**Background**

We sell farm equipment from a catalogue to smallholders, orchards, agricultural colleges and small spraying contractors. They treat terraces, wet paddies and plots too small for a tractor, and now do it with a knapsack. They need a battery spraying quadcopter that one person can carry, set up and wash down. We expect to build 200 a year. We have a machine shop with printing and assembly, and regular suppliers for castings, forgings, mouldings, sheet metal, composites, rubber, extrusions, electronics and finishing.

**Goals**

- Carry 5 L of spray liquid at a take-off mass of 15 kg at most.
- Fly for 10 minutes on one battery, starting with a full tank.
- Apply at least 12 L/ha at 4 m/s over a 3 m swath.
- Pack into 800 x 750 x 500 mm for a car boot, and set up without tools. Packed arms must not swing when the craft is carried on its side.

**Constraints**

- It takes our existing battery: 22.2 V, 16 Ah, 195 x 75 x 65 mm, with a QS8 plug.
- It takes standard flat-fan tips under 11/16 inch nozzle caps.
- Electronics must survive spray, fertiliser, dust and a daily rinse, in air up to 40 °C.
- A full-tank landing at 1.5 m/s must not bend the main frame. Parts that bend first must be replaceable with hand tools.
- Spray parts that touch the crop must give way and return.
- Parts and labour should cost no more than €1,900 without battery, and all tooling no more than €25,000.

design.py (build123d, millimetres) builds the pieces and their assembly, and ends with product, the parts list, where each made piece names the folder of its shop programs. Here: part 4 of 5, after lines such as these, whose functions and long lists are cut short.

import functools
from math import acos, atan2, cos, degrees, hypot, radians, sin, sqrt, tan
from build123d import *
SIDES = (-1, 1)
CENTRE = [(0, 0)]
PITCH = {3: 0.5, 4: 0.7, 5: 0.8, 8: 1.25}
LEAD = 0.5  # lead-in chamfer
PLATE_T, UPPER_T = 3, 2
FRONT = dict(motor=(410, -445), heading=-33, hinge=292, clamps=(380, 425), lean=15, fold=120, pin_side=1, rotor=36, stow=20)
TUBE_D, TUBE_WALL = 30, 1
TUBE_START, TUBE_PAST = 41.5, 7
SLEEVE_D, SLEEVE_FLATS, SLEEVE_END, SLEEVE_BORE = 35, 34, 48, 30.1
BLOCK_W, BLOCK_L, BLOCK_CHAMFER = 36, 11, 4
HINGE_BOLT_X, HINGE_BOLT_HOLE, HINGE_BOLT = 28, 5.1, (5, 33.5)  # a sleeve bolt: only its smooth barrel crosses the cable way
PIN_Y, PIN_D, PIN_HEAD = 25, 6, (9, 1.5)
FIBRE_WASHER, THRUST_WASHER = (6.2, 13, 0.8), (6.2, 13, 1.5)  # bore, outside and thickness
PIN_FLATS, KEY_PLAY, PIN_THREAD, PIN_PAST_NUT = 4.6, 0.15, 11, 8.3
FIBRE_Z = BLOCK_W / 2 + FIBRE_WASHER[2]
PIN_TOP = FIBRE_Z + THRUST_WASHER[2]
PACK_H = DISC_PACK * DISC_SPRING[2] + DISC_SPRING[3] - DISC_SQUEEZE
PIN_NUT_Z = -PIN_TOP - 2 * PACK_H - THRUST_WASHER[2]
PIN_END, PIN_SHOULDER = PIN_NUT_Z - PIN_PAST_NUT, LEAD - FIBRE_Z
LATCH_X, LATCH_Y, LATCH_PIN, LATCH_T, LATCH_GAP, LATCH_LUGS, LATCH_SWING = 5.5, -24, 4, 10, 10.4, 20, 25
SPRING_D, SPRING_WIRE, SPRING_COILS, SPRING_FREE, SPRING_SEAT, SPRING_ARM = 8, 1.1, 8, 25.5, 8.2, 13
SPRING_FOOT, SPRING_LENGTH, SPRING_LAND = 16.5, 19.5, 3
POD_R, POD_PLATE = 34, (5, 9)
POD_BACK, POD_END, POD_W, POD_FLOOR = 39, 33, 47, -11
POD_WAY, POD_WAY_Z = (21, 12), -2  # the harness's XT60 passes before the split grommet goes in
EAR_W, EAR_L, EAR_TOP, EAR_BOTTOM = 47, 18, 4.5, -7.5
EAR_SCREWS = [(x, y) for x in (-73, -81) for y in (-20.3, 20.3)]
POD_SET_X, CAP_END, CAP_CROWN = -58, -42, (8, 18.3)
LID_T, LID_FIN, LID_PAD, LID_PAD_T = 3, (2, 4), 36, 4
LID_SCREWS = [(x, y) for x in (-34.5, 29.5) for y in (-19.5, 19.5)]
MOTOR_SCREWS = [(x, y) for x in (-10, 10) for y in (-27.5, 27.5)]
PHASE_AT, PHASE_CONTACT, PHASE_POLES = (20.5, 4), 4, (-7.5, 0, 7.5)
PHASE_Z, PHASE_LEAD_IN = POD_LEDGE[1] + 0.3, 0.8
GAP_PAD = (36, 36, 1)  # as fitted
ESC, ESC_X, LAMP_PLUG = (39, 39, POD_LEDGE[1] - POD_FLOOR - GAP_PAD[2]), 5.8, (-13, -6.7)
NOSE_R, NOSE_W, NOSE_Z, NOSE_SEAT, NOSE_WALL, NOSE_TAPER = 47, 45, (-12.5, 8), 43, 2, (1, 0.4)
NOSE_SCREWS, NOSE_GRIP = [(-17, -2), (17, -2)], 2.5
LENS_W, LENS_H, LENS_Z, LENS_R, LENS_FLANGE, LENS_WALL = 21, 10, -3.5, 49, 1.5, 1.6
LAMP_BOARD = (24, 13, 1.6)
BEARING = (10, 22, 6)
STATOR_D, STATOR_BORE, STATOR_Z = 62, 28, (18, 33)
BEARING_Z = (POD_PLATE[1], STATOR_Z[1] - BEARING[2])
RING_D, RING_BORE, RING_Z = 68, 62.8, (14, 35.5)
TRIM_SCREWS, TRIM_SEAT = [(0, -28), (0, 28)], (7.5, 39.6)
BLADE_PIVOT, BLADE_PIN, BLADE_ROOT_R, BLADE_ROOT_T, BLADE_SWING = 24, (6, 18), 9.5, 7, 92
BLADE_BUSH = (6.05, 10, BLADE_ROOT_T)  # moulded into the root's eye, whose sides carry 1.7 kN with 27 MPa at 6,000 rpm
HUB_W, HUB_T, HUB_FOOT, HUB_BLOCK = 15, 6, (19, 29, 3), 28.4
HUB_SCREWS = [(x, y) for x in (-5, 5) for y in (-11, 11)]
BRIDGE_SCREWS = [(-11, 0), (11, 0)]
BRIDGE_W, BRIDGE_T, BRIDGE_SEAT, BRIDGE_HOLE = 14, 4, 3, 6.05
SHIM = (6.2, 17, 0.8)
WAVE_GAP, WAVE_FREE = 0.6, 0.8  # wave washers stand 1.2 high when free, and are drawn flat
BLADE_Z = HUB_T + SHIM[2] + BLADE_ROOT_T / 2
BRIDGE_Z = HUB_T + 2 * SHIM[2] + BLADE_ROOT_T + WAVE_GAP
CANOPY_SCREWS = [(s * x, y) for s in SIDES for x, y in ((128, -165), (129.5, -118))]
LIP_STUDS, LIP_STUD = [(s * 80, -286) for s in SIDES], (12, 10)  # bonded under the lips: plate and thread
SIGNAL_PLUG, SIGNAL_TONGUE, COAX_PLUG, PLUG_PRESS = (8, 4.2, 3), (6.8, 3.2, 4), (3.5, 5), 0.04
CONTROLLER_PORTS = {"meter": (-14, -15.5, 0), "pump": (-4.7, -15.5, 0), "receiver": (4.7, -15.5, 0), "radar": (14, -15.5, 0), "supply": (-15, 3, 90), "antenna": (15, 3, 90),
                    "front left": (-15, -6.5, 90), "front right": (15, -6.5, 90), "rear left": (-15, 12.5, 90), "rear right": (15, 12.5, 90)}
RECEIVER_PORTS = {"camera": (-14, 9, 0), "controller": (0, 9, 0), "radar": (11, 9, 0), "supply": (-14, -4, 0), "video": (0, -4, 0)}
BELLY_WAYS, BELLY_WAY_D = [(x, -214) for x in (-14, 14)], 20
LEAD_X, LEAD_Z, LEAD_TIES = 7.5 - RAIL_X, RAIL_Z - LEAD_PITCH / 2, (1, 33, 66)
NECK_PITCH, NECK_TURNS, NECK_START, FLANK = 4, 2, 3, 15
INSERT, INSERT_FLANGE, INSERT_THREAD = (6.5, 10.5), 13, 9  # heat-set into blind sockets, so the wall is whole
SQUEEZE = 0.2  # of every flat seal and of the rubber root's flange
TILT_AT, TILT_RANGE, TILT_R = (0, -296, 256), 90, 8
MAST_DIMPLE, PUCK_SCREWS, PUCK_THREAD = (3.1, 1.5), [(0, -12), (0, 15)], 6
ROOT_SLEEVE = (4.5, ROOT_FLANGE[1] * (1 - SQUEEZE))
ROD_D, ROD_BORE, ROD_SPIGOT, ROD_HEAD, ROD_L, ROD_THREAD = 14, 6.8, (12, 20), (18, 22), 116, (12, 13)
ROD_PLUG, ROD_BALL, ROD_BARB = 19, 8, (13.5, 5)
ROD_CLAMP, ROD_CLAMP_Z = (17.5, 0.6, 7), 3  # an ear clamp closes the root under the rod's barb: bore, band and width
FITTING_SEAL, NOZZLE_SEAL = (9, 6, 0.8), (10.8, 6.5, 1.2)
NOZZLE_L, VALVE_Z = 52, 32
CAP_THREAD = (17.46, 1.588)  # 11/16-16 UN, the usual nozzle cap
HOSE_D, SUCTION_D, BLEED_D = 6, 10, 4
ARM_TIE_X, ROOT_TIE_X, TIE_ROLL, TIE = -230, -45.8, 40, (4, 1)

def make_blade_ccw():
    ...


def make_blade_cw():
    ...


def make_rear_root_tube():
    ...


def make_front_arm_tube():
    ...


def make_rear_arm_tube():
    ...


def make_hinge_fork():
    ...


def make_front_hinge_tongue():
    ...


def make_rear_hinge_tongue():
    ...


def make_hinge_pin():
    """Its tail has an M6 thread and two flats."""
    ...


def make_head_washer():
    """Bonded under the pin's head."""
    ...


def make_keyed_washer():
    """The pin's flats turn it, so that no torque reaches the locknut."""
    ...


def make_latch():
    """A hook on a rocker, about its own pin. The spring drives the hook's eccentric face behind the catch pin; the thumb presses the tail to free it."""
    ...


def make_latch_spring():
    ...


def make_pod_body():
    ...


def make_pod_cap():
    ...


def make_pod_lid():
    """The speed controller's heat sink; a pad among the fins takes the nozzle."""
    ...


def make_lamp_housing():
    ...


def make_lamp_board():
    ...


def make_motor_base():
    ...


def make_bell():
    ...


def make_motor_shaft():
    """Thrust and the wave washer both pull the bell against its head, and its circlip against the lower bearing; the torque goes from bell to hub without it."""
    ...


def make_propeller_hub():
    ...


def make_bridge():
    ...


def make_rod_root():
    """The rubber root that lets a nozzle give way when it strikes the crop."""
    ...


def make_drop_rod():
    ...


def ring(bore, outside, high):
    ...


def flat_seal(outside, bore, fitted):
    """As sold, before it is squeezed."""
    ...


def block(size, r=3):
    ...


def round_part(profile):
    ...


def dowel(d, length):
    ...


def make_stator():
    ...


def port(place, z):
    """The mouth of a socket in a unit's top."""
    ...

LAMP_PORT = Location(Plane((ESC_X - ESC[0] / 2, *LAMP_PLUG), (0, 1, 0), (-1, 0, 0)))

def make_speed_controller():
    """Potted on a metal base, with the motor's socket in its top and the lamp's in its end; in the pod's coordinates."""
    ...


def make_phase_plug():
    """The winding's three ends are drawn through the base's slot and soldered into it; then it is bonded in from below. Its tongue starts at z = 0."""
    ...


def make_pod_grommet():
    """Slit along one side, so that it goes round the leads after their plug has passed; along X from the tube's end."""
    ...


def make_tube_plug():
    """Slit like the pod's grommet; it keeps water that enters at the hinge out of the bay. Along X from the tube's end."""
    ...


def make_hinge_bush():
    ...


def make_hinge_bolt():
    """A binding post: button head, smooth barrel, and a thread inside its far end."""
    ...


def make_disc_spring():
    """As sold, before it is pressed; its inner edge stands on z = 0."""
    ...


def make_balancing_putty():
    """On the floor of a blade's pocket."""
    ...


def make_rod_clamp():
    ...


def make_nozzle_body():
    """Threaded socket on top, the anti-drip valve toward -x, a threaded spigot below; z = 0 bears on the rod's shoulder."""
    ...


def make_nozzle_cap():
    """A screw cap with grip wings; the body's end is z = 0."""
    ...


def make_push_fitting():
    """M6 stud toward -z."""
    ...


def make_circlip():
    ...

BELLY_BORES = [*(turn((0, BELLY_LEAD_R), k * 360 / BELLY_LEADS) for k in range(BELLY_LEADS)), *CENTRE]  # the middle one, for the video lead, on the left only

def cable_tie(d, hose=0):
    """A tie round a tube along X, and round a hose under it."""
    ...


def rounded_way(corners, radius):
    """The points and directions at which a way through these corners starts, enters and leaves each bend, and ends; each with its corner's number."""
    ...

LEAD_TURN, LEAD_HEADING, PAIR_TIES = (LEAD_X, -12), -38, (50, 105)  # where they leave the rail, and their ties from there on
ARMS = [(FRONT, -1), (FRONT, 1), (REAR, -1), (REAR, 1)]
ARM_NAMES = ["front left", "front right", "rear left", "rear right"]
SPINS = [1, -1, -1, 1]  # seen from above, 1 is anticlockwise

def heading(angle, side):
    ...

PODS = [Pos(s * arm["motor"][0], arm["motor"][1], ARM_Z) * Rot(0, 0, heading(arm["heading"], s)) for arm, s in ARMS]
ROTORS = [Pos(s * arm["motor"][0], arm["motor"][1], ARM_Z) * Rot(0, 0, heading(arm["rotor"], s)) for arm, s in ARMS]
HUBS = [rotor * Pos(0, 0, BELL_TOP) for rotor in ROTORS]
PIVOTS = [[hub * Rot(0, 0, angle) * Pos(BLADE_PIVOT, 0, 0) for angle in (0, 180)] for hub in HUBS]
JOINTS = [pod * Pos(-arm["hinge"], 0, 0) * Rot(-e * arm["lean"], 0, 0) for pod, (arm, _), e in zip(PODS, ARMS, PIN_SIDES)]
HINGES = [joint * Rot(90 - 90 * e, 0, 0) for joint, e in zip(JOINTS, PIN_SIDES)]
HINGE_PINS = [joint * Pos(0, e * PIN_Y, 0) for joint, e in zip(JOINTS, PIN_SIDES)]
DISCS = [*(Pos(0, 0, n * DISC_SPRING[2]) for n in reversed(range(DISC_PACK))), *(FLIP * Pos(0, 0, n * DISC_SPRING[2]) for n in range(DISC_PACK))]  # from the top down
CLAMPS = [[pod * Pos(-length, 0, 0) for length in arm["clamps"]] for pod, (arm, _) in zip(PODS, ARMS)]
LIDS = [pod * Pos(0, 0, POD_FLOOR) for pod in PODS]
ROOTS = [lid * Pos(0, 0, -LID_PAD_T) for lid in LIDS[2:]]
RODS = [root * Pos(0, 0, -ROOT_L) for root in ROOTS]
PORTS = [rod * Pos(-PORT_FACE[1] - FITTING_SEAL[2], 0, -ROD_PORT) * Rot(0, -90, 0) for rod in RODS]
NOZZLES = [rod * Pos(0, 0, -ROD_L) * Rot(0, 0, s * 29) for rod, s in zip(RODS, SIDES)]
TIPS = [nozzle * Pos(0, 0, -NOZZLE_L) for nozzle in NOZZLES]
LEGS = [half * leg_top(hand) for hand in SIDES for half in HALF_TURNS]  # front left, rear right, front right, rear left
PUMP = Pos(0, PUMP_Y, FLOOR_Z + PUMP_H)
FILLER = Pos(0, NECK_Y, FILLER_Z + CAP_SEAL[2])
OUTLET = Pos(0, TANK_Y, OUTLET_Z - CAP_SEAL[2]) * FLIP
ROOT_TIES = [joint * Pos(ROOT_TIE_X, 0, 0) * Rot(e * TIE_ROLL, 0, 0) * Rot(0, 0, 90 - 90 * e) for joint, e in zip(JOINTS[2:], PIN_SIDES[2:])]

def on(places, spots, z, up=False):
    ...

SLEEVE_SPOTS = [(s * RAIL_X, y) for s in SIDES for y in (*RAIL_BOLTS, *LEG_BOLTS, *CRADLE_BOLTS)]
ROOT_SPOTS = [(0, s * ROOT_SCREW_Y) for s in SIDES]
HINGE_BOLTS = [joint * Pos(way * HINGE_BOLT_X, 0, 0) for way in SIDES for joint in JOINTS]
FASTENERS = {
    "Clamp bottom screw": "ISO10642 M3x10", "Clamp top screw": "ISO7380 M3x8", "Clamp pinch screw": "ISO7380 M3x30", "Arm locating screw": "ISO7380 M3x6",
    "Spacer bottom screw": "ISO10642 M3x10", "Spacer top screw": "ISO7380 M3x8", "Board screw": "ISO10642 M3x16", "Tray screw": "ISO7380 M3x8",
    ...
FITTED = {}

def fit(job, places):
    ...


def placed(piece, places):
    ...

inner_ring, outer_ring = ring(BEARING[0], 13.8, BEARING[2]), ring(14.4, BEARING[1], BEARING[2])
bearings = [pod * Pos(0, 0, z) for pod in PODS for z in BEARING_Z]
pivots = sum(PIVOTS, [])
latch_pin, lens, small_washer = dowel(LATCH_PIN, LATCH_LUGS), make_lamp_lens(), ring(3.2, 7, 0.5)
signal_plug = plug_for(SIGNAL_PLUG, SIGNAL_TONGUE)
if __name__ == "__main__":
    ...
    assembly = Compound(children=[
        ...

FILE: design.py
        *placed(make_rear_root_tube(), [joint * Rot(0, 0, 180) * Pos(BLOCK_L, 0, 0) for joint in JOINTS[2:]]),  # Rear root tube
        *placed(make_front_arm_tube(), on(JOINTS[:2], [(BLOCK_L, 0)], 0)),  # Front arm tube
        *placed(make_rear_arm_tube(), on(JOINTS[2:], [(BLOCK_L, 0)], 0)),  # Rear arm tube
        *placed(make_hinge_fork(), HINGES),  # Hinge fork
        *placed(make_front_hinge_tongue(), HINGES[:2]),  # Front hinge tongue
        *placed(make_rear_hinge_tongue(), HINGES[2:]),  # Rear hinge tongue
        *placed(make_hinge_bolt(), on(HINGE_BOLTS, CENTRE, SLEEVE_FLATS / 2)),  # Hinge bolt
        *fit("Hinge bolt screw", on(HINGE_BOLTS, CENTRE, -SLEEVE_FLATS / 2, up=True)),  # Hinge bolt screw
        *placed(make_hinge_bush(), [joint * Pos(way * LEAD, 0, 0) * Rot(0, way * 90, 0) for way in SIDES for joint in JOINTS]),  # Hinge bush
        *placed(make_tube_plug(), [pair[1] * Pos(-TUBE_PAST, 0, 0) for pair in CLAMPS]),  # Tube plug
        *placed(make_hinge_pin(), on(HINGE_PINS, CENTRE, PIN_TOP)),  # Hinge pin
        *placed(ring(*FIBRE_WASHER), [pin * Pos(0, 0, z) for pin in HINGE_PINS for z in (BLOCK_W / 2, -FIBRE_Z)]),  # Friction washer
        *placed(make_head_washer(), on(HINGE_PINS, CENTRE, FIBRE_Z)),  # Head washer
        *placed(make_keyed_washer(), [pin * Pos(0, 0, z) for pin in HINGE_PINS for z in (-PIN_TOP, PIN_NUT_Z)]),  # Keyed washer
        *placed(make_disc_spring(), [pin * Pos(0, 0, -PIN_TOP - PACK_H) * disc for pin in HINGE_PINS for disc in DISCS]),  # Disc spring
        *fit("Hinge nut", on(HINGE_PINS, CENTRE, PIN_NUT_Z, up=True)),  # Hinge nut
        *placed(make_latch(), on(HINGES, [(-LATCH_X, LATCH_Y)], 0)),  # Latch
        *placed(latch_pin, on(HINGES, [(-LATCH_X, LATCH_Y)], -LATCH_LUGS / 2)),  # Latch pin
        *placed(latch_pin, on(HINGES, [(LATCH_X, LATCH_Y)], -LATCH_LUGS / 2)),  # Catch pin
        *placed(make_latch_spring(), [hinge * Pos(-LATCH_X - SPRING_ARM, -SPRING_FOOT, 0) * Rot(90, 0, 0) for hinge in HINGES]),  # Latch spring

        *placed(make_pod_body(), PODS),  # Pod body
        *placed(make_pod_cap(), PODS),  # Pod cap
        *fit("Pod clamp screw", on(PODS, EAR_SCREWS, EAR_TOP)),  # Pod clamp screw
        *fit("Pod locating screw", on(PODS, [(POD_SET_X, 0)], CAP_CROWN[1])),  # Pod locating screw
        *placed(make_speed_controller(), PODS),  # Speed controller
        *placed(signal_plug, [pod * LAMP_PORT for pod in PODS]),  # Lamp plug
        *placed(make_pod_lid(), LIDS),  # Pod lid
        *placed(block((*GAP_PAD[:2], GAP_PAD[2] / (1 - SQUEEZE))), on(LIDS, [(ESC_X, 0)], 0)),  # Gap pad
        *fit("Lid screw", on(LIDS, LID_SCREWS, -LID_T, up=True)),  # Lid screw
        *placed(make_lamp_housing(), PODS),  # Lamp housing
        *placed(lens, PODS[:2]),  # Red lens
        *placed(lens, PODS[2:]),  # Green lens
        *placed(make_lamp_board(), [pod * Location(Plane.YZ) * Pos(0, LENS_Z, NOSE_SEAT - LENS_FLANGE - LAMP_BOARD[2]) for pod in PODS]),  # Lamp board
        *fit("Lamp screw", on([pod * Location(Plane.YZ) for pod in PODS], NOSE_SCREWS, POD_END + NOSE_GRIP)),  # Lamp screw
        *placed(make_motor_base(), PODS),  # Motor base
        *fit("Motor screw", on(PODS, MOTOR_SCREWS, POD_PLATE[0], up=True)),  # Motor screw
        *placed(make_phase_plug(), [pod * port((*PHASE_AT, 90), PHASE_Z) for pod in PODS]),  # Phase plug
        *placed(make_pod_grommet(), on(PODS, [(-TUBE_START, 0)], POD_WAY_Z)),  # Pod grommet
        *placed(make_stator(), PODS),  # Stator
        *placed(outer_ring, bearings),  # Bearing outer ring
        *placed(inner_ring, bearings),  # Bearing inner ring
        *placed(ring(BEARING[0] + 0.2, 13.6, WAVE_FREE), on(ROTORS, CENTRE, STATOR_Z[1])),  # Bearing wave washer
        *placed(ring(RING_BORE, RING_D, RING_Z[1] - RING_Z[0]), on(ROTORS, CENTRE, RING_Z[0])),  # Magnet ring
        *placed(make_bell(), ROTORS),  # Bell
        *placed(small_washer, on(ROTORS, TRIM_SCREWS, TRIM_SEAT[1])),  # Balancing washer
        *fit("Balancing screw", on(ROTORS, TRIM_SCREWS, TRIM_SEAT[1] + 0.5)),  # Balancing screw
        *placed(make_motor_shaft(), ROTORS),  # Motor shaft
        *placed(make_circlip(), on(ROTORS, CENTRE, BEARING_Z[0], up=True)),  # Circlip
        *placed(make_propeller_hub(), HUBS),  # Propeller hub
        *fit("Hub screw", on(HUBS, HUB_SCREWS, HUB_FOOT[2])),  # Hub screw
        *placed(dowel(*BLADE_PIN), pivots),  # Blade pin
        *placed(ring(*SHIM), [pivot * Pos(0, 0, z) for pivot in pivots for z in (HUB_T, BLADE_Z + BLADE_ROOT_T / 2)]),  # Blade washer
        *placed(ring(6.4, 12, WAVE_FREE), on(pivots, CENTRE, BRIDGE_Z - WAVE_FREE)),  # Blade wave washer
        *placed(make_blade_ccw(), on(PIVOTS[0] + PIVOTS[3], CENTRE, BLADE_Z)),  # Blade CCW
        *placed(make_blade_cw(), on(PIVOTS[1] + PIVOTS[2], CENTRE, BLADE_Z)),  # Blade CW
        *placed(ring(*BLADE_BUSH), on(pivots, CENTRE, BLADE_Z - BLADE_ROOT_T / 2)),  # Blade bush
        *placed(make_balancing_putty(), on(pivots, CENTRE, BLADE_Z)),  # Balancing putty
        *placed(make_bridge(), on(HUBS, CENTRE, BRIDGE_Z)),  # Bridge
        *fit("Bridge screw", on(HUBS, BRIDGE_SCREWS, BRIDGE_Z + BRIDGE_T)),  # Bridge screw

        *placed(make_rod_root(), ROOTS),  # Rod root
        *placed(make_rod_clamp(), on(RODS, CENTRE, ROD_CLAMP_Z)),  # Rod clamp
        *placed(ring(3.2, *ROOT_SLEEVE), on(ROOTS, ROOT_SPOTS, 0, up=True)),  # Root sleeve
        *placed(small_washer, on(ROOTS, ROOT_SPOTS, -ROOT_SLEEVE[1], up=True)),  # Root washer
        *fit("Root screw", on(ROOTS, ROOT_SPOTS, -ROOT_SLEEVE[1] - 0.5, up=True)),  # Root screw
        *placed(make_drop_rod(), RODS),  # Drop rod
        *placed(Sphere(ROD_BALL / 2), on(RODS, CENTRE, ROD_SPIGOT[1] - 17 - ROD_BALL / 2)),  # Rod ball
        *fit("Rod plug", on(RODS, CENTRE, ROD_SPIGOT[1] - 1)),  # Rod plug
        *placed(flat_seal(*FITTING_SEAL), on(PORTS, CENTRE, 0, up=True)),  # Fitting seal
        *placed(flat_seal(*NOZZLE_SEAL), on(NOZZLES, CENTRE, -ROD_THREAD[1] - NOZZLE_SEAL[2])),  # Nozzle seal
        *placed(make_push_fitting(), PORTS),  # Push fitting
        *placed(round_part([(3.05, 9), (4, 9), (4, 13), (6.5, 13), (6.5, 18), (3.05, 18)]), PORTS),  # Fitting collar
        *placed(make_nozzle_body(), NOZZLES),  # Nozzle body
        *placed(round_part([(3.5, 15), (5, 15), (5, 0), (7.5, 0), (7.5, -1.5), (3.5, -1.5)]), TIPS),  # Nozzle filter
        *placed(round_part([(2.5, -1.5), (7.5, -1.5), (7.5, -4), (6, -4), (6, -10), (3, -12), (1, -12), (2.5, -9)]), TIPS),  # Spray tip
        *placed(make_nozzle_cap(), TIPS),  # Nozzle cap
        *placed(cable_tie(TUBE_D, HOSE_D), on(PODS[2:], [(ARM_TIE_X, 0)], 0)),  # Arm tie
        *placed(cable_tie(SLEEVE_D, HOSE_D), ROOT_TIES),  # Root tie
    ])

    # ------------------------------------------------------------ the product

    def point(place, *local):
        return [round(v, 3) for v in (place * Pos(*local)).position]

    def way(place, *local):
        return [round(v, 5) for v in (place * Pos(*local)).position - place.position]

    def named(name, *numbers):
        return [f"{name}-{n}" for n in numbers]

    def every(name, count):
        return named(name, *range(1, count + 1))

    def share(k, each=1):
        """The numbers of the copies that belong to arm k."""
        return range(k * each + 1, (k + 1) * each + 1)

    def of(k, *kinds):
        return [copy for name, each in (kind if isinstance(kind, tuple) else (kind, 1) for kind in kinds) for copy in named(name, *share(k, each))]

    def paired(k, name):
        return f"{'Front' if k < 2 else 'Rear'} {name}-{k % 2 + 1}"

    def lens_of(k):
        return f"{'Red' if k < 2 else 'Green'} lens-{k % 2 + 1}"

    def blades(k):
        return named("Blade CCW" if SPINS[k] > 0 else "Blade CW", *share(k // 2, 2))

    def put(copies, direction=(0, 0, 1), travel=60):
        return {"put": copies if isinstance(copies, list) else [copies], "from": list(direction), "travel": travel}

    def drive(job, numbers=None, travel=None):
        """Steps for screws or nuts, each along its own axis."""
        ways = {}
        for n in numbers or range(1, len(FITTED[job]) + 1):
            ways.setdefault(tuple(way(FITTED[job][n - 1], 0, 0, 1)), []).append(f"{job}-{n}")
        length = FASTENERS[job].partition("x")[2]
        return [put(copies, direction, travel or int(length or 6) + 1) for direction, copies in ways.items()]

    def group(name, steps, direction=(0, 0, 1), travel=60):
        return [{"group": name, "steps": steps}, put("@" + name, direction, travel)]

    def screwed_on(name, steps, cap, travel):
        aside, step = group(name, steps, way(cap, 0, 0, 1), travel)
        return [aside, {**step, "lead": NECK_PITCH, "at": point(cap, 0, 0, 0)}]

    def first(copy):
        return {"put": [copy]}

    def tied(copies):
        return {"put": copies, "in_place": "tied"}

    BELOW = (0, 0, -1)
    ANODISED, BLACK, GLOSS, LAMINATE, MILKY, BRIGHT = "#1b2029 anodised aluminium", "#15171b plastic", "#222b39 plastic", "#1b1e23 plastic", "#e9f1f8 plastic", "stainless steel"
    AL, PROFILE, SHEET, PLATE = "aluminium 6061-T6", "aluminium 6063-T6", "aluminium 5052-H32", "phenolic laminate"
    made = {
        "Lower plate": ("aluminium 7075-T6", ANODISED), "Upper plate": ("aluminium 7075-T6", ANODISED),
        "Avionics tray": (PLATE, LAMINATE), "Carrier floor": (PLATE, LAMINATE),
        "Root clamp": (AL, ANODISED), "Spacer": (AL, ANODISED), "Tray post": (AL, ANODISED),
        "Distribution board": ("FR4", "black plastic"), "Lamp board": ("FR4", "white plastic"),
        "Canopy": ("ASA", GLOSS), "Rail": (AL, ANODISED), "Rail sleeve": (AL, ANODISED), "Leg": (PROFILE, ANODISED),
        "Skid": (AL, ANODISED), "Left leg socket": (AL, ANODISED), "Right leg socket": (AL, ANODISED),
        "Left foot": ("TPU", BLACK), "Right foot": ("TPU", BLACK), "Battery cradle": (SHEET, ANODISED), "Carrier side": (SHEET, ANODISED),
        "Tank": ("HDPE", MILKY), "Filler cap": ("PP", "#262d38 plastic"), "Outlet cap": ("PP", BLACK),
        "Camera bracket": ("PA12", BLACK), "Camera shell": ("PA12", "#1d222b plastic"), "Camera back": ("PA12", BLACK), "Hose guide": ("PA12", "#262d38 plastic"),
        "Mast foot": (AL, ANODISED), "Mast brace": (AL, ANODISED), "Mast": ("aluminium 7075-T6", ANODISED), "Antenna dish": (AL, ANODISED),
        "Front root tube": (AL, ANODISED), "Rear root tube": (AL, ANODISED), "Front arm tube": (AL, ANODISED), "Rear arm tube": (AL, ANODISED),
        "Hinge fork": (AL, ANODISED), "Front hinge tongue": (AL, ANODISED), "Rear hinge tongue": (AL, ANODISED), "Hinge pin": ("stainless steel 17-4PH", BRIGHT),
        "Head washer": ("stainless spring steel 301", "blackened steel"), "Keyed washer": ("stainless spring steel 301", "blackened steel"),
        "Latch": ("aluminium 7075-T6", ANODISED), "Latch spring": ("stainless steel 304", BRIGHT),
        "Pod body": (AL, ANODISED), "Pod cap": (PROFILE, ANODISED), "Pod lid": (PROFILE, ANODISED), "Lamp housing": ("ASA", BLACK),
        "Red lens": ("PC", "#ff3328 plastic"), "Green lens": ("PC", "#22c060 plastic"),
        "Motor base": (AL, ANODISED), "Bell": (AL, ANODISED), "Motor shaft": ("stainless steel 420", BRIGHT),
        "Propeller hub": ("aluminium 7075-T6", ANODISED), "Bridge": ("aluminium 7075-T6", ANODISED),
        "Blade CCW": ("PA6-GF30", "#2b3445 plastic"), "Blade CW": ("PA6-GF30", "#2b3445 plastic"),
        "Rod root": ("rubber EPDM", "black rubber"), "Drop rod": ("acetal (POM)", BLACK),
        "Canopy gasket": ("foam", "black foam"), "Front gate seal": ("rubber EPDM", "#1b2029 rubber"), "Rear gate seal": ("rubber EPDM", "#1b2029 rubber"),
    }
    MOTOR = "frameless outrunner motor kit 6215, 340 rpm/V, 22.2 V, 0.028 N m/A, 43 A continuous with air through it, 72 A peak, windings 200 C"
    PUMP_NAME = "diaphragm pump with brushless motor and driver, 22.2 V 75 W, 5 L/min, 3.5 bar, IP67, push-in ports 10 mm"
    FITTING = "push-in hose fitting M6 x 6 mm"
    bought = {  # what it is sold as, finish, grams
        "Stator": (MOTOR, "copper", 170), "Magnet ring": (MOTOR, "#14161a paint", 68),
        "Speed controller": ("potted FOC speed controller 22.2 V 80 A with motor socket, 5 V lamp socket, and current and temperature telemetry on CAN", BLACK, 36),
        "Phase plug": ("keyed three-pole motor plug, 4 mm contacts in line at 7.5 mm, 80 A", BLACK, 5),
        "Gap pad": ("silicone thermal gap pad 36 x 36 x 1.25, 3 W/m K", "grey rubber", 4), "Balancing putty": ("tungsten-filled epoxy balancing putty", "#2b3445 plastic", 0.7),
        "Pump": (PUMP_NAME, BLACK, 308), "Pump rotor": (PUMP_NAME, "steel", 80),
        "Battery": ("LiPo battery 6S 22.2 V 16 Ah 25C with protection board and thermistor", "#30343a plastic", 1930),
        "Flight controller": ("agricultural flight controller 5 V with gyros, barometer and JST-GH sockets", BLACK, 50),
        "Receiver": ("radio receiver and video link 12 V with a video input and two 12 V outlets", BLACK, 28),
        "Power module": ("potted power module 22.2 V to 5 V and 12 V, 3 A, fused, with battery voltage sense", BLACK, 30),
        "Signal plug": ("JST-GH latching plug", "white plastic", 0.2), "Lamp plug": ("JST-GH latching plug", "white plastic", 0.2), "Aerial plug": ("MMCX coaxial plug", "brass", 0.3),
        "Satellite antenna": ("GNSS antenna with compass 5 V", "white plastic", 40), "Height radar": ("terrain radar 24 GHz 12 V CAN", BLACK, 55),
        "Flow meter": ("Hall flow meter 5 V 0.3 to 6 L/min, push-in ports 10 mm", "white plastic", 28),
        "Camera module": ("FPV camera module 12 V with video output and lamp driver", BLACK, 14), "Headlamp": ("LED spot module 12 V 1 W", "#f3ecc8 plastic", 7),
        "Aerial": ("2.4 GHz whip aerial on SMA bulkhead", BLACK, 4), "Aerial nut": ("SMA bulkhead nut", "brass", 0.5),
        "Motor socket": ("XT60 board socket", "yellow plastic", 3.5), "Motor plug": ("XT60 in-line plug with cap", "yellow plastic", 3.5),
        "Small socket": ("XT30 board socket", "yellow plastic", 1), "Small plug": ("XT30U in-line plug", "yellow plastic", 1),
        "Power socket": ("QS8 panel socket, 110 A, 300 A peak", BLACK, 20), "Battery plug": ("QS8-S anti-spark plug, 110 A, 300 A peak", BLACK, 18),
        "Main fuse": ("MIDI fuse 150 A 32 V in sealed holder", BLACK, 30),
        "Battery strap": ("hook-and-loop webbing strap 20 mm", "black fabric", 7),
        "Arm strap": ("back-to-back hook-and-loop strap 800 x 20", "black fabric", 7),
        "Foam tape": ("double-sided foam tape 30 x 24", "grey foam", 0.2), "Damping pad": ("self-adhesive anti-vibration foam pad 36 x 36 x 3", "grey foam", 1),
        "Board spacer": ("nylon spacer 6 x 3.2 x 5", "white plastic", 0.2), "Canopy spacer": ("nylon spacer 5 x 3.2 x 1.4", BLACK, 0.1),
        "Tank insert": ("blind knurled heat-set insert M5 with flange, brass", "brass", 5), "Cap vent": ("snap-in tank breather with duckbill valve, EPDM", "#262d38 rubber", 0.5),
        "Cap seal": ("EPDM flat seal 38 x 29 x 2.5", "black rubber", 1), "Elbow seal": ("EPDM flat seal 19 x 13 x 1.5", "black rubber", 0.3),
        "Fitting seal": ("EPDM flat seal 9 x 6 x 1", "black rubber", 0.1), "Nozzle seal": ("EPDM flat seal 10.8 x 6.5 x 1.5", "black rubber", 0.1),
        "Rod ball": ("EPDM ball 8 mm", "black rubber", 0.3), "Root sleeve": ("stainless spacer 4.5 x 3.2 x 4", BRIGHT, 0.3),
        "Outlet elbow": ("push-in bulkhead elbow G1/4 x 10 mm", BLACK, 10), "Strainer": ("screw-on tank strainer G1/4, 50 mesh", "white plastic", 4),
        "Tee": ("push-in tee 10 x 6 x 6 mm with lug", BLACK, 9),
        "Bleed valve": ("panel bleed valve M8, push-in 4 mm", BLACK, 4), "Bleed valve nut": ("panel nut M8", BLACK, 0.5),
        "Push fitting": (FITTING, BLACK, 3), "Fitting collar": (FITTING, "#1c48c8 plastic", 0.5),
        "Nozzle body": ("nozzle body M12 with diaphragm anti-drip valve", BLACK, 18), "Nozzle filter": ("nozzle filter 80 mesh with gasket", "yellow plastic", 1),
        "Spray tip": ("flat fan spray tip 110-015, 0.59 L/min at 3 bar", "#0c8f68 plastic", 1), "Nozzle cap": ("winged nozzle cap 11/16-16", "#0c8f68 plastic", 6),
        "Arm tie": ("cable tie 4 mm", "white plastic", 0.6), "Root tie": ("cable tie 4 mm", "white plastic", 0.6),
        "Leg tie": ("cable tie 4 mm", "white plastic", 0.6), "Lead tie": ("cable tie 4 mm", BLACK, 0.6), "Pair tie": ("cable tie 4 mm", BLACK, 0.3),
        "Minus sleeve": ("braided PET sleeving 6 mm", "black fabric", 3), "Plus sleeve": ("braided PET sleeving 6 mm", "black fabric", 2.5),
        "Blade washer": ("PTFE washer 17 x 6.2 x 0.8", BLACK, 0.3), "Circlip": ("DIN 471 circlip 10 x 1, stainless", BRIGHT, 0.3),
        "Blade wave washer": ("light wave spring washer 12 x 6.4, 1.2 mm free, 40 N at 0.6 mm", BRIGHT, 0.1),
        "Tilt wave washer": ("wave spring washer 9 x 4.3, 1.2 mm free, 120 N at 0.6 mm", BRIGHT, 0.2), "Tilt friction disc": ("EPDM washer 12 x 4.3 x 1", "black rubber", 0.1),
        "Bearing wave washer": ("bearing preload wave washer 13.6 x 10.2, 1.2 mm free, 30 N at 0.6 mm", BRIGHT, 0.1),
        "Disc spring": ("DIN 2093 disc spring A 12.5, stainless, 600 N at 0.2 mm", BRIGHT, 0.5), "Friction washer": ("fibre friction washer 13 x 6.2 x 0.8", BLACK, 0.1),
        "Hinge bolt": ("binding post M4, smooth barrel 5 x 33.5, stainless", BRIGHT, 4.8), "Blade bush": ("sintered bronze bush 6 x 10 x 7, knurled outside", "bronze", 2.4),
        "Rod clamp": ("stepless ear clamp 17.5 x 7, stainless", "blackened steel", 2), "Lip stud": ("bonding stud M3 x 10 on a 12 mm plate, stainless", BRIGHT, 1.5),
        "Battery pad": ("self-adhesive foam pad 195 x 75 x 2", "grey foam", 4),
        "Lead grommet": ("rubber grommet 10 x 6.4", "black rubber", 0.5),
        "Left harness grommet": ("split multi-cable grommet 20, six bores of 2.6", "black rubber", 2),
        "Right harness grommet": ("split multi-cable grommet 20, five bores of 2.6", "black rubber", 2),
        "Hinge bush": ("nylon cable bush 24 x 21.6 x 10.5 with rounded mouths", BLACK, 1), "Tube plug": ("split multi-cable plug 28, EPDM sponge", "black rubber", 2.5),
        "Pod grommet": ("split oval multi-cable grommet 21 x 12", "black rubber", 1.5), "Mast grommet": ("split cable grommet 12 x 8, bore 2.6", "black rubber", 0.8),
    }
    catalogue = {**FASTENERS, "Bearing outer ring": "BEARING 6900", "Bearing inner ring": "BEARING 6900",
                 "Clinch nut": "CLINCH M3", "Latch pin": "ISO2338 4x20", "Catch pin": "ISO2338 4x20", "Mast dowel": "ISO2338 2.5x8",
                 "Blade pin": "ISO2338 6x18", "Root washer": "ISO7089 M3", "Balancing washer": "ISO7089 M3", "Skid washer": "ISO7089 M4",
                 "Tank washer": "ISO7089 M5", "Fuse stud": "STUD M3x12"}
    pieces = {name: {"folder": "lamp_lens" if name.endswith("lens") else name.lower().replace(" ", "_"), "material": material, "finish": finish}
              for name, (material, finish) in made.items()}
    pieces |= {name: {"bought": sold, "finish": finish, "grams": grams} for name, (sold, finish, grams) in bought.items()}
    pieces |= {name: {"bought": sold, "finish": BRIGHT} for name, sold in catalogue.items()}

    def thread(name, male, d, pitch, start, end):
        pieces[name].setdefault("threads", []).append({"male": male, "d": d, "pitch": pitch, "from": list(start), "to": list(end)})

    thread("Tank insert", False, 5, PITCH[5], (0, 0, -PLATE_T), (0, 0, INSERT_THREAD))
    thread("Lip stud", True, 3, PITCH[3], (0, 0, 0), (0, 0, -LIP_STUD[1]))
    thread("Hinge pin", True, PIN_D, 1, (0, 0, PIN_END - PIN_TOP), (0, 0, PIN_END - PIN_TOP + PIN_THREAD))
    thread("Hinge bolt", False, 4, PITCH[4], (0, 0, -HINGE_BOLT[1]), (0, 0, 10 - HINGE_BOLT[1]))
    for x, y in PUCK_SCREWS:
        thread("Satellite antenna", False, 3, PITCH[3], (x, y, 0), (x, y, PUCK_THREAD))
    thread("Outlet elbow", True, 13, 1.337, (0, 0, 0), (0, 0, 10))
    thread("Strainer", False, 13, 1.337, (0, 0, 0), (0, 0, 6))
    thread("Bleed valve", True, 8, 1, (0, 0, 0), (0, 0, -8))
    thread("Bleed valve nut", False, 8, 1, (0, 0, 0), (0, 0, 3))
    thread("Aerial", True, 6.35, 0.706, (0, 0, 0), (0, 0, -9))
    thread("Aerial nut", False, 6.35, 0.706, (0, 0, 0), (0, 0, 2))
    thread("Push fitting", True, 6, 1, (0, 0, 0), (0, 0, -5))
    thread("Nozzle body", False, ROD_THREAD[0], 1, (0, 0, 0), (0, 0, -ROD_THREAD[1] - 0.5))
    thread("Nozzle body", True, *CAP_THREAD, (0, 0, -NOZZLE_L), (0, 0, -NOZZLE_L + 9))
    thread("Nozzle cap", False, *CAP_THREAD, (0, 0, 8), (0, 0, -1))
    thread("Drop rod", True, ROD_THREAD[0], 1, (0, 0, -ROD_L - ROD_THREAD[1]), (0, 0, -ROD_L - 2))
    for name in ("Arm tie", "Root tie", "Leg tie", "Lead tie", "Pair tie", "Battery strap", "Arm strap", "Circlip",
                 "Blade wave washer", "Tilt wave washer", "Bearing wave washer", "Disc spring", "Rod clamp"):
        pieces[name]["flexible"] = True
    for material, names in (("rubber EPDM", ("Cap vent", "Cap seal", "Elbow seal", "Fitting seal", "Nozzle seal", "Rod ball", "Lead grommet",
                                             "Left harness grommet", "Right harness grommet", "Tube plug", "Pod grommet", "Mast grommet", "Tilt friction disc")),
                            ("foam", ("Battery pad", "Foam tape", "Damping pad")),
                            ("fabric", ["Battery strap", "Arm strap", "Minus sleeve", "Plus sleeve"]), ("silicone", ["Gap pad"]), ("PTFE", ["Blade washer"])):
        for name in names:
            pieces[name]["material"] = material

    bodies = {"frame": ["Lower plate-1"]}
    joints, joins, stops, springs, drives, arm_steps, propeller_steps = [], [], [], [], [], [], []
    folded_pose = {}

    for k, (name, (arm, side), pod, hinge, joint) in enumerate(zip(ARM_NAMES, ARMS, PODS, HINGES, JOINTS)):
        fork, tongue, latch, root_tube, arm_tube = f"Hinge fork-{k + 1}", paired(k, "hinge tongue"), f"Latch-{k + 1}", paired(k, "root tube"), paired(k, "arm tube")
        body, cap, lid, base, bell, hub, housing, board = of(k, "Pod body", "Pod cap", "Pod lid", "Motor base", "Bell", "Propeller hub", "Lamp housing", "Lamp board")
        bodies[f"{name} arm"] = [tongue, arm_tube, lens_of(k), *of(k + 4, "Hinge bolt", "Hinge bolt screw", "Hinge bush"), body, cap, lid, base, housing, board,
                                 *of(k, "Catch pin", "Hinge pin", "Head washer", ("Keyed washer", 2), ("Disc spring", len(DISCS)), "Hinge nut", "Gap pad",
                                     ("Pod clamp screw", 4), "Pod locating screw", "Speed controller", "Lamp plug", ("Lid screw", 4),
                                     ("Lamp screw", 2), ("Motor screw", 4), "Pod grommet", "Phase plug", "Stator", ("Bearing outer ring", 2))]
        bodies[f"{name} latch"] = [latch]
        washers, bushes, fibres, discs = of(k, ("Blade washer", 4)), of(k, ("Blade bush", 2)), of(k, ("Friction washer", 2)), of(k, ("Disc spring", len(DISCS)))
        keyed_washers, putties = of(k, ("Keyed washer", 2)), of(k, ("Balancing putty", 2))
        bodies[f"{name} rotor"] = [bell, hub, *of(k, "Magnet ring", "Motor shaft", "Circlip", "Bearing wave washer", ("Balancing screw", 2), ("Balancing washer", 2),
                                                  ("Bearing inner ring", 2), ("Hub screw", 4), ("Blade pin", 2), ("Blade wave washer", 2), "Bridge", ("Bridge screw", 2)),
                                   *washers[::2]]
        out, up, pin_way = way(pod, 1, 0, 0), way(joint, 0, 0, 1), way(hinge, 0, 0, 1)

        # For stowing, the hub stands across the arm; the front blades trail outward, turned clear of the rear hinge's locknut, and the rear ones lie back over the tube.
        across = (heading(arm["heading"], side) - heading(arm["rotor"], side)) % 180 - 90
        lead_way = 1 if (heading(arm["rotor"], side) + across - heading(arm["heading"], side)) % 360 < 180 else -1
        trail = -90 * lead_way if arm is FRONT else 90 * lead_way
        stowed = {f"{name} rotor": across - side * arm["stow"], f"{name} blade 1": trail, f"{name} blade 2": -trail, f"{name} latch": LATCH_SWING}
        ahead = folded_pose.get(side, {})
        folded_pose[side] = {**stowed, f"{name} fold": arm["fold"]}
        # The latch locks an arm open. The disc springs' friction keeps it folded, and is more than its weight's moment and its motor's torque.
        joints += [
            {"name": f"{name} fold", "type": "hinge", "on": "frame", "moves": f"{name} arm", "at": point(hinge, 0, PIN_Y, 0), "axis": pin_way,
             "range": [0, arm["fold"]], "after": {**ahead, **stowed}, "holds_by": [keyed_washers[0], fibres[1]]},
            {"name": f"{name} latch", "type": "hinge", "on": "frame", "moves": f"{name} latch",
             "at": point(hinge, -LATCH_X, LATCH_Y, 0), "axis": way(hinge, 0, 0, -1), "range": [0, LATCH_SWING]},
            {"name": f"{name} rotor", "type": "hinge", "on": f"{name} arm", "moves": f"{name} rotor", "at": point(pod, 0, 0, STATOR_Z[0]), "axis": [0, 0, 1]}]
        stops += [{"joint": f"{name} fold", "at": end, "between": [tongue, fork]} for end in (0, arm["fold"])]
        stops += [{"joint": f"{name} latch", "at": 0, "between": [latch, f"Catch pin-{k + 1}"]}, {"joint": f"{name} latch", "at": LATCH_SWING, "between": [latch, fork]}]
        springs.append({"copy": f"Latch spring-{k + 1}", "from": ["frame", point(hinge, -LATCH_X - SPRING_ARM, -SPRING_FOOT, 0)],
                        "to": [f"{name} latch", point(hinge, -LATCH_X - SPRING_ARM, -SPRING_FOOT - SPRING_LENGTH, 0)]})
        drives.append({"joint": f"{name} rotor", "by": of(k, "Stator", "Magnet ring"), "rated": 1.2, "peak": 2.0, "speed": 36000, "brake": False})
        for j, (blade, pivot) in enumerate(zip(blades(k), PIVOTS[k])):
            bodies[f"{name} blade {j + 1}"] = [blade, bushes[j], putties[j], washers[2 * j + 1]]
            joints.append({"name": f"{name} blade {j + 1}", "type": "hinge", "on": f"{name} rotor",
                           "moves": f"{name} blade {j + 1}", "at": point(pivot, 0, 0, BLADE_Z), "axis": [0, 0, 1],
                           "range": [-BLADE_SWING, BLADE_SWING], "holds_by": [f"Blade wave washer-{2 * k + j + 1}", washers[2 * j + 1]]})
        joins += [*([clamp, root_tube, "clamp"] for clamp in of(k, ("Root clamp", 2))), [cap, arm_tube, "clamp"],
                  [body, arm_tube, "clamp"], [fork, root_tube, "glue"], [tongue, arm_tube, "glue"],
                  [f"Latch pin-{k + 1}", fork, "press"], [f"Catch pin-{k + 1}", tongue, "press"],
                  [f"Gap pad-{k + 1}", lid, "glue"], [f"Head washer-{k + 1}", f"Hinge pin-{k + 1}", "glue"], [lens_of(k), housing, "glue"], [board, lens_of(k), "glue"],
                  [f"Stator-{k + 1}", base, "glue"], [f"Magnet ring-{k + 1}", bell, "glue"],
                  [f"Motor shaft-{k + 1}", bell, "press"], [f"Circlip-{k + 1}", f"Motor shaft-{k + 1}", "snap"],
                  [f"Hinge bush-{k + 1}", fork, "glue"], [f"Hinge bush-{k + 5}", tongue, "glue"], [f"Hinge pin-{k + 1}", tongue, "press"],
                  [f"Pod grommet-{k + 1}", body, "press"], [f"Tube plug-{k + 1}", root_tube, "press"], [paired(k, "gate seal"), root_tube, "press"],
                  [f"Phase plug-{k + 1}", base, "glue"], *([plug, f"Speed controller-{k + 1}", "press"] for plug in of(k, "Phase plug", "Lamp plug")),
                  *([blade, bush, "overmould"] for blade, bush in zip(blades(k), bushes)), *([putty, blade, "glue"] for blade, putty in zip(blades(k), putties)),
                  *([outer, base, "glue"] for outer in of(k, ("Bearing outer ring", 2))),
                  *([inner, f"Motor shaft-{k + 1}", "glue"] for inner in of(k, ("Bearing inner ring", 2))), *([pin, hub, "press"] for pin in of(k, ("Blade pin", 2)))]

        lower, upper = ([f"Bearing outer ring-{n}", f"Bearing inner ring-{n}"] for n in share(k, 2))
        motor = [first(base), put(lower, BELOW, 12), put(upper, travel=12), put(of(k, "Stator"), travel=25), put(of(k, "Phase plug"), BELOW, 10),
                 put(of(k, "Bearing wave washer"), travel=5),
                 *group(f"{name} bell", [first(bell), put(of(k, "Motor shaft"), travel=36), put(of(k, "Magnet ring"), BELOW, 30),
                                         put(of(k, ("Balancing washer", 2)), travel=5), *drive("Balancing screw", share(k, 2))], travel=35),
                 put(of(k, "Circlip"), BELOW, 6)]
        # The lid and the lamp's housing are bedded in neutral silicone. The harness is drawn through pod, tubes and hinge by its plugs; then its split grommets go in.
        power_pod = [first(body), *group(f"{name} motor", motor, travel=20), *drive("Motor screw", share(k, 4)),
                     *group(f"{name} lamp", [first(housing), put(lens_of(k), way(pod, -1, 0, 0), 20), put(board, way(pod, -1, 0, 0), 12)], out, 10),
                     *drive("Lamp screw", share(k, 2)),
                     put(of(k, "Speed controller"), BELOW, 25), {"put": of(k, "Lamp plug"), "path": [way(pod, -6, 0, 0), [0, 0, -15]]},
                     *group(f"{name} lid", [first(lid), put(of(k, "Gap pad"), travel=10)], BELOW, 10),
                     *drive("Lid screw", share(k, 4)), put(of(k, "Pod grommet"), way(pod, -1, 0, 0), 60)]
        down = way(joint, 0, 0, -1)
        arm_steps += group(f"{name} arm", [
            first(fork), put(f"Hinge bush-{k + 1}", out, 20), put(tongue, out, 30), put(f"Hinge bush-{k + 5}", out, 50),
            put(fibres[0], up, 5), put(of(k, "Head washer"), up, 5), put(of(k, "Hinge pin"), up, 60),
            *(put(copy, down, 20) for copy in (fibres[1], keyed_washers[0], *discs, keyed_washers[1])), *drive("Hinge nut", share(k), 10),
            put(of(k, "Catch pin"), up, 30), put(of(k, "Latch spring"), way(hinge, 0, -1, 0), 10), put(latch, way(hinge, 0, -1, 0), 15), put(of(k, "Latch pin"), up, 30),
            put(root_tube, way(pod, -1, 0, 0), 45), put(paired(k, "gate seal"), way(pod, -1, 0, 0), 125), put(arm_tube, out, 45),
            put(named("Hinge bolt", k + 1, k + 5), up, 40), *drive("Hinge bolt screw", (k + 1, k + 5)),
            *group(f"{name} pod", power_pod, out, 55), put(cap, travel=20), *drive("Pod locating screw", share(k)), *drive("Pod clamp screw", share(k, 4)),
            put(of(k, "Tube plug"), way(pod, -1, 0, 0), 12)], out, 110)
        propeller_steps += [*group(f"{name} hub", [first(hub), put(of(k, ("Blade pin", 2)), travel=10)], travel=10), *drive("Hub screw", share(k, 4)),
                            put(washers[::2], travel=15),
                            *(step for j in range(2) for step in group(f"{name} blade {j + 1}", [first(bushes[j]), put(blades(k)[j], travel=10),
                                                                                             {"put": [putties[j]], "in_place": "poured"}], travel=15)),
                            put(washers[1::2], travel=10),
                            put(of(k, ("Blade wave washer", 2)), travel=10), put(of(k, "Bridge"), travel=10), *drive("Bridge screw", share(k, 2))]

    nozzle_steps = []
    for j, (name, port) in enumerate(zip(ARM_NAMES[2:], PORTS)):
        root, rod, body, cap, tip, mesh, tie = of(j, "Rod root", "Drop rod", "Nozzle body", "Nozzle cap", "Spray tip", "Nozzle filter", "Arm tie")
        bodies[f"{name} arm"] += [root, rod, body, cap, tip, mesh, tie,
                                  *of(j, ("Root sleeve", 2), ("Root washer", 2), ("Root screw", 2), "Rod clamp", "Rod ball", "Rod plug",
                                      "Fitting seal", "Nozzle seal", "Push fitting", "Fitting collar")]
        joins += [[rod, root, "press"], [f"Rod clamp-{j + 1}", root, "crimp"],
                  [f"Rod ball-{j + 1}", rod, "press"], [tie, f"Rear arm tube-{j + 1}", "tie"], [f"Root tie-{j + 1}", f"Hinge fork-{j + 3}", "tie"]]
        nozzle_steps += [put(root, BELOW, 10), put(of(j, ("Root sleeve", 2)), BELOW, 45), put(of(j, ("Root washer", 2)), BELOW, 45), *drive("Root screw", share(j, 2)),
                         put(of(j, "Rod clamp"), BELOW, 12),
                         *group(f"{name} nozzle", [first(rod), put(of(j, "Rod ball"), travel=28), *drive("Rod plug", share(j), 20),
                                                   put(of(j, "Fitting seal"), way(port, 0, 0, 1), 4), put(of(j, "Push fitting", "Fitting collar"), way(port, 0, 0, 1), 8),
                                                   *group(f"{name} nozzle body", [first(body), put(of(j, "Nozzle seal"), travel=18)], BELOW, 16),
                                                   put(mesh, BELOW, 18), put(tip, BELOW, 5), put(cap, BELOW, 22)], BELOW, 22)]

    bodies["camera"] = ["Camera shell-1", "Camera back-1", "Camera module-1", *every("Camera screw", 2), *every("Headlamp", 2)]
    bodies["pump rotor"] = ["Pump rotor-1"]
    bodies["filler cap"] = ["Filler cap-1", "Cap vent-1", "Cap seal-1"]
    joints += [{"name": "camera tilt", "type": "hinge", "on": "frame", "moves": "camera", "at": list(TILT_AT),
                "axis": [1, 0, 0], "range": [0, TILT_RANGE], "holds_by": ["Tilt wave washer-1", "Camera shell-1"]},
               {"name": "pump", "type": "hinge", "on": "frame", "moves": "pump rotor", "at": point(PUMP, 0, 60, 0), "axis": [0, 1, 0]},
               {"name": "filler cap", "type": "screw", "on": "frame", "moves": "filler cap", "at": point(FILLER, 0, 0, 0),
                "axis": [0, 0, 1], "pitch": NECK_PITCH, "range": [0, 1080], "comes_out": True}]
    stops += [{"joint": "camera tilt", "at": end, "between": ["Camera shell-1", "Camera bracket-1"]} for end in (0, TILT_RANGE)]
    drives.append({"joint": "pump", "by": ["Pump-1", "Pump rotor-1"], "rated": 0.15, "peak": 0.25, "speed": 21000, "brake": False})
    signal_plugs = every("Signal plug", len(CONTROLLER_PORTS) + len(RECEIVER_PORTS))
    grommets, sleeves = [*every("Lead grommet", 2), "Left harness grommet-1", "Right harness grommet-1"], ["Minus sleeve-1", "Plus sleeve-1"]
    lead_ties, pair_ties = every("Lead tie", len(LEAD_TIES)), every("Pair tie", len(PAIR_TIES))
    clinched = [named("Clinch nut", 2 * j + 1, 2 * j + 2, 2 * j + 5, 2 * j + 6) for j in range(2)]
    joins += [*([nut_, f"Carrier side-{j + 1}", "press"] for j in range(2) for nut_ in clinched[j]),
              *([stud, "Battery cradle-1", "press"] for stud in every("Fuse stud", 2)),
              *([insert, "Tank-1", "press"] for insert in every("Tank insert", 4)),
              *([socket, "Distribution board-1", "solder"] for socket in every("Motor socket", 4) + every("Small socket", 2)),
              # Plugs hold by the spring of their contacts
              *([f"{size} plug-{n}", f"{size} socket-{n}", "press"] for size, count in (("Motor", 4), ("Small", 2)) for n in range(1, count + 1)),
              ["Battery plug-1", "Power socket-1", "press"], *([plug, "Receiver-1", "press"] for plug in every("Aerial plug", 2)),
              *([plug, "Flight controller-1" if n < len(CONTROLLER_PORTS) else "Receiver-1", "press"] for n, plug in enumerate(signal_plugs)),
              *([tape, piece, "glue"] for tape, pair in (("Damping pad-1", ("Avionics tray-1", "Flight controller-1")), ("Foam tape-1", ("Lower plate-1", "Receiver-1")),
                                                         ("Foam tape-2", ("Lower plate-1", "Power module-1"))) for piece in pair),
              *([stud, "Canopy-1", "glue"] for stud in every("Lip stud", 2)),
              ["Canopy gasket-1", "Lower plate-1", "glue"], ["Mast grommet-1", "Canopy gasket-1", "glue"], ["Mast dowel-1", "Mast foot-1", "press"],
              *([strap, piece, "tie"] for strap in every("Battery strap", 2) for piece in ("Battery-1", "Battery cradle-1")),
              ["Battery pad-1", "Battery cradle-1", "glue"],
              *([seal, "Lower plate-1", "snap"] for seal in grommets), *([holder, "Mast-1", "glue"] for holder in ("Mast foot-1", "Antenna dish-1")),
              ["Leg tie-1", "Leg-3", "tie"], *([f"Arm strap-{n}", f"Leg-{n}", "tie"] for n in range(1, 5)), *([tie, piece, "tie"] for tie in lead_ties for piece in ("Rail-1", sleeves[0])), *([tie, sleeve, "tie"] for tie in pair_ties for sleeve in sleeves),
              *([piece, "Camera shell-1", "glue"] for piece in ("Camera module-1", *every("Headlamp", 2))), ["Cap vent-1", "Filler cap-1", "snap"],
              ["Cap seal-1", "Filler cap-1", "press"]]  # the seal is sprung into the relief behind the thread

    gear_steps = []
    for j, (side, legs) in enumerate(zip(SIDES, ((0, 3), (2, 1)))):
        steps = [first(f"Skid-{j + 1}")]
        for n, end in zip(legs, SIDES):
            hand = f"{'Left' if n < 2 else 'Right'} %s-{n % 2 + 1}"
            leg = [first(hand % "foot"), put(f"Leg-{n + 1}", way(LEGS[n], 0, 0, 1), 25), *drive("Foot screw", [n + 1]),
                   *drive("Foot nut", [n + 1], 40), put(f"Arm strap-{n + 1}", way(LEGS[n], 0, 0, 1), 55),  # slid on ready wound
                   put(hand % "leg socket", way(LEGS[n], 0, 0, 1), 30), *drive("Plug screw", share(n, 2))]
            steps += [*group(f"leg {n + 1}", leg, (0, end, 0), 35), put(f"Skid washer-{n + 1}", travel=5), *drive("Skid bolt", [n + 1]), *drive("Skid nut", [n + 1])]
        gear_steps += group(f"{'left' if side < 0 else 'right'} gear", steps, BELOW, 30)

    def carrier_side(j):
        outward = (SIDES[j], 0, 0)
        steps = [first(f"Carrier side-{j + 1}"), put(clinched[j][:2], travel=5), put(clinched[j][2:], BELOW, 5),
                 put(of(j, "Aerial"), outward, 12), put(of(j, "Aerial nut"), (-SIDES[j], 0, 0), 10)]
        if j == 0:
            steps += [put("Flow meter-1", outward, 10), *drive("Meter screw"), *drive("Meter nut"),
                      put("Bleed valve-1", outward, 20), put("Bleed valve nut-1", (1, 0, 0), 18)]
        return group(f"carrier side {j + 1}", steps, outward, 30)

    order = [
        first("Lower plate-1"), put(grommets, travel=8), put(every("Root clamp", 8)),
        *drive("Clamp bottom screw"), put(every("Spacer", 6)), *drive("Spacer bottom screw"), put(every("Board spacer", 4)),
        *group("distribution board", [first("Distribution board-1"), put(every("Motor socket", 4) + every("Small socket", 2), travel=10)]),
        put(every("Tray post", 4)), *drive("Board screw"), put(every("Foam tape", 2)), put(["Receiver-1", "Power module-1"]),
        *(step for j in range(2) for step in group(f"rail {j + 1}", [first(f"Rail-{j + 1}"), put(of(j, ("Rail sleeve", len(SLEEVE_SPOTS) // 2)), travel=22)], BELOW, 30)),
        *drive("Rail bolt"), *drive("Rail nut"), put("Mast brace-1", BELOW, 10), *drive("Brace bolt"), *drive("Brace nut"),
        *group("battery cradle", [first("Battery cradle-1"), put(every("Fuse stud", 2), travel=15), put("Battery pad-1"),
                                  put("Main fuse-1", BELOW, 15), *drive("Fuse nut", travel=25), put("Power socket-1", (0, 1, 0), 20),
                                  *drive("Socket screw"), *drive("Socket nut")], travel=80), *drive("Cradle bolt"), *drive("Cradle nut"),
        *gear_steps, *drive("Leg bolt"),
        *group("camera", [first("Camera shell-1"), put(every("Headlamp", 2), (0, 1, 0), 36),
                          put("Camera module-1", (0, 1, 0), 36), put("Camera back-1", (0, 1, 0), 10), *drive("Camera screw"),
                          put("Camera bracket-1", BELOW, 20), put(["Tilt friction disc-1", "Tilt wave washer-1"], (0, -1, 0), 20),
                          *drive("Tilt bolt"), *drive("Tilt nut")], (0, -1, 0), 40),
        *drive("Bracket screw"), *drive("Bracket nut"),
        *group("carrier", [first("Carrier floor-1"), put(["Pump-1", "Pump rotor-1"]), *drive("Pump screw"),
                           *drive("Pump nut"), put("Height radar-1", BELOW, 10), *drive("Radar screw"), *drive("Radar nut"),
                           put("Tee-1", travel=20), *drive("Tee screw"), *drive("Tee nut"), *carrier_side(0), *carrier_side(1), *drive("Carrier floor screw")],
               BELOW, 30), *drive("Carrier top screw"),
        put("Canopy gasket-1", travel=10), put(every("Canopy spacer", len(CANOPY_SCREWS)), travel=10), put("Mast grommet-1", travel=10),
        *arm_steps, put("Upper plate-1"), *drive("Spacer top screw"), *drive("Clamp top screw"), *drive("Arm locating screw"), *drive("Clamp pinch screw"),
        put(every("Motor plug", 4) + every("Small plug", 2), travel=30), put("Avionics tray-1"),
        *drive("Tray screw"), put("Damping pad-1"), put("Flight controller-1"), put(signal_plugs + every("Aerial plug", 2), travel=30),
        *group("canopy", [first("Canopy-1"), put(every("Lip stud", 2), BELOW, 5)], travel=90), *drive("Canopy screw"), *drive("Canopy nut"),
        put(every("Hose guide", 2), travel=30), *drive("Guide screw"), *drive("Guide nut", travel=100),
        *group("tank", [first("Tank-1"), put(every("Tank insert", 4), BELOW, 15),
                        *screwed_on("outlet", [first("Outlet cap-1"), put("Elbow seal-1", BELOW, 5), put("Outlet elbow-1", BELOW, 15),
                                               put("Strainer-1", travel=20), put("Cap seal-2", travel=30)], OUTLET, 30)], travel=240),
        put(every("Tank washer", 4), BELOW, 25), *drive("Tank bolt", travel=35),
        *screwed_on("filler cap", [first("Filler cap-1"), put("Cap vent-1", travel=8), put("Cap seal-1", BELOW, 15)], FILLER, 20),
        *group("mast foot", [first("Mast foot-1"), put("Mast dowel-1", BELOW, 8)], travel=10), *drive("Mast screw"),
        put("Mast-1", travel=30), *drive("Mast foot set screw"),
        *group("antenna", [first("Satellite antenna-1"), put("Antenna dish-1", BELOW, 5), *drive("Antenna screw")], travel=20), *drive("Dish set screw"),
        *nozzle_steps, *({"put": [sleeve], "in_place": "threaded"} for sleeve in sleeves),
        tied([*every("Arm tie", 2), *every("Root tie", 2), "Leg tie-1", *lead_ties, *pair_ties]), *propeller_steps,
        put("Battery-1", travel=80), tied(every("Battery strap", 2)), put("Battery plug-1", (0, 1, 0), 15)]

    def lead(d, finish, *corners, bend=3.2):
        """A cable through corners, rounded to so many diameters. A corner is a point on the frame, or a body and a point."""
        on_body, points = zip(*(c if isinstance(c[0], str) else ("frame", c) for c in corners))
        return {"d": d, "finish": finish, "through": [[on_body[k], [round(v, 2) for v in p], [round(v, 4) for v in w]] for k, p, w in rounded_way(points, bend * d)]}

    def arch(d, start, end):
        """The corners of a lead that leaves a plug upward and comes down again at the end."""
        top = max(start[2], end[2]) + 3.05 * d
        return [start, (*start[:2], top), (*end[:2], top), end]

    def plugged(plugs, name, across=0):
        return point(plugs[name], across, 0, SIGNAL_PLUG[2])

    def belly(side, bore, z):
        """A point above or below one bore of the left or right grommet."""
        (x, y), (u, v) = BELLY_WAYS[side > 0], BELLY_BORES[bore]
        return x + u, y + v, z

    RED, SLEEVE, HOSE = "red rubber", "black rubber", "#d5d9dd plastic"
    # Supply rails.
    # 22.2 V, 90 A in hover and 220 A for seconds: battery, QS8-S plug (the isolator), 150 A fuse, two sleeved 8 AWG leads side by side, distribution board.
    #   Hover takes 54 A once the tank is empty, so a sortie of 10 minutes uses about 70 % of the charge.
    #   From its four XT60 sockets, 55 A each at peak: two 12 AWG silicone leads to each speed controller, and from its three-pole socket to the stator (36 A in hover).
    #   From one XT30, 3.5 A: the pump with its own driver. From the other, 2 A: the power module. Each has two 16 AWG leads and a 10 A fuse that breaks 1,000 A
    #   and carries 8 A at 70 C, so only a short opens it.
    # 5 V, 3 A from the power module: one lead to the flight controller, which feeds the satellite antenna and the flow meter.
    # 12 V, 2 A from the power module: one lead to the receiver; from its two outlets, one pair to camera and headlamps and one lead to the radar.
    # Video: one coaxial lead from the camera to the receiver's video input.
    # 5 V, 0.06 A from each speed controller: its lamp board.
    # Signals from the flight controller: CAN to each speed controller, the radar and the antenna, pulses to the pump and from the flow meter, a serial line to the receiver.
    # It counts the charge from the speed controllers' currents, reads the battery's voltage through the power module, and returns when either runs low.
    # There are no brakes or encoders. The radio disarms the motors, and pulling the battery plug cuts everything.
    cables = []
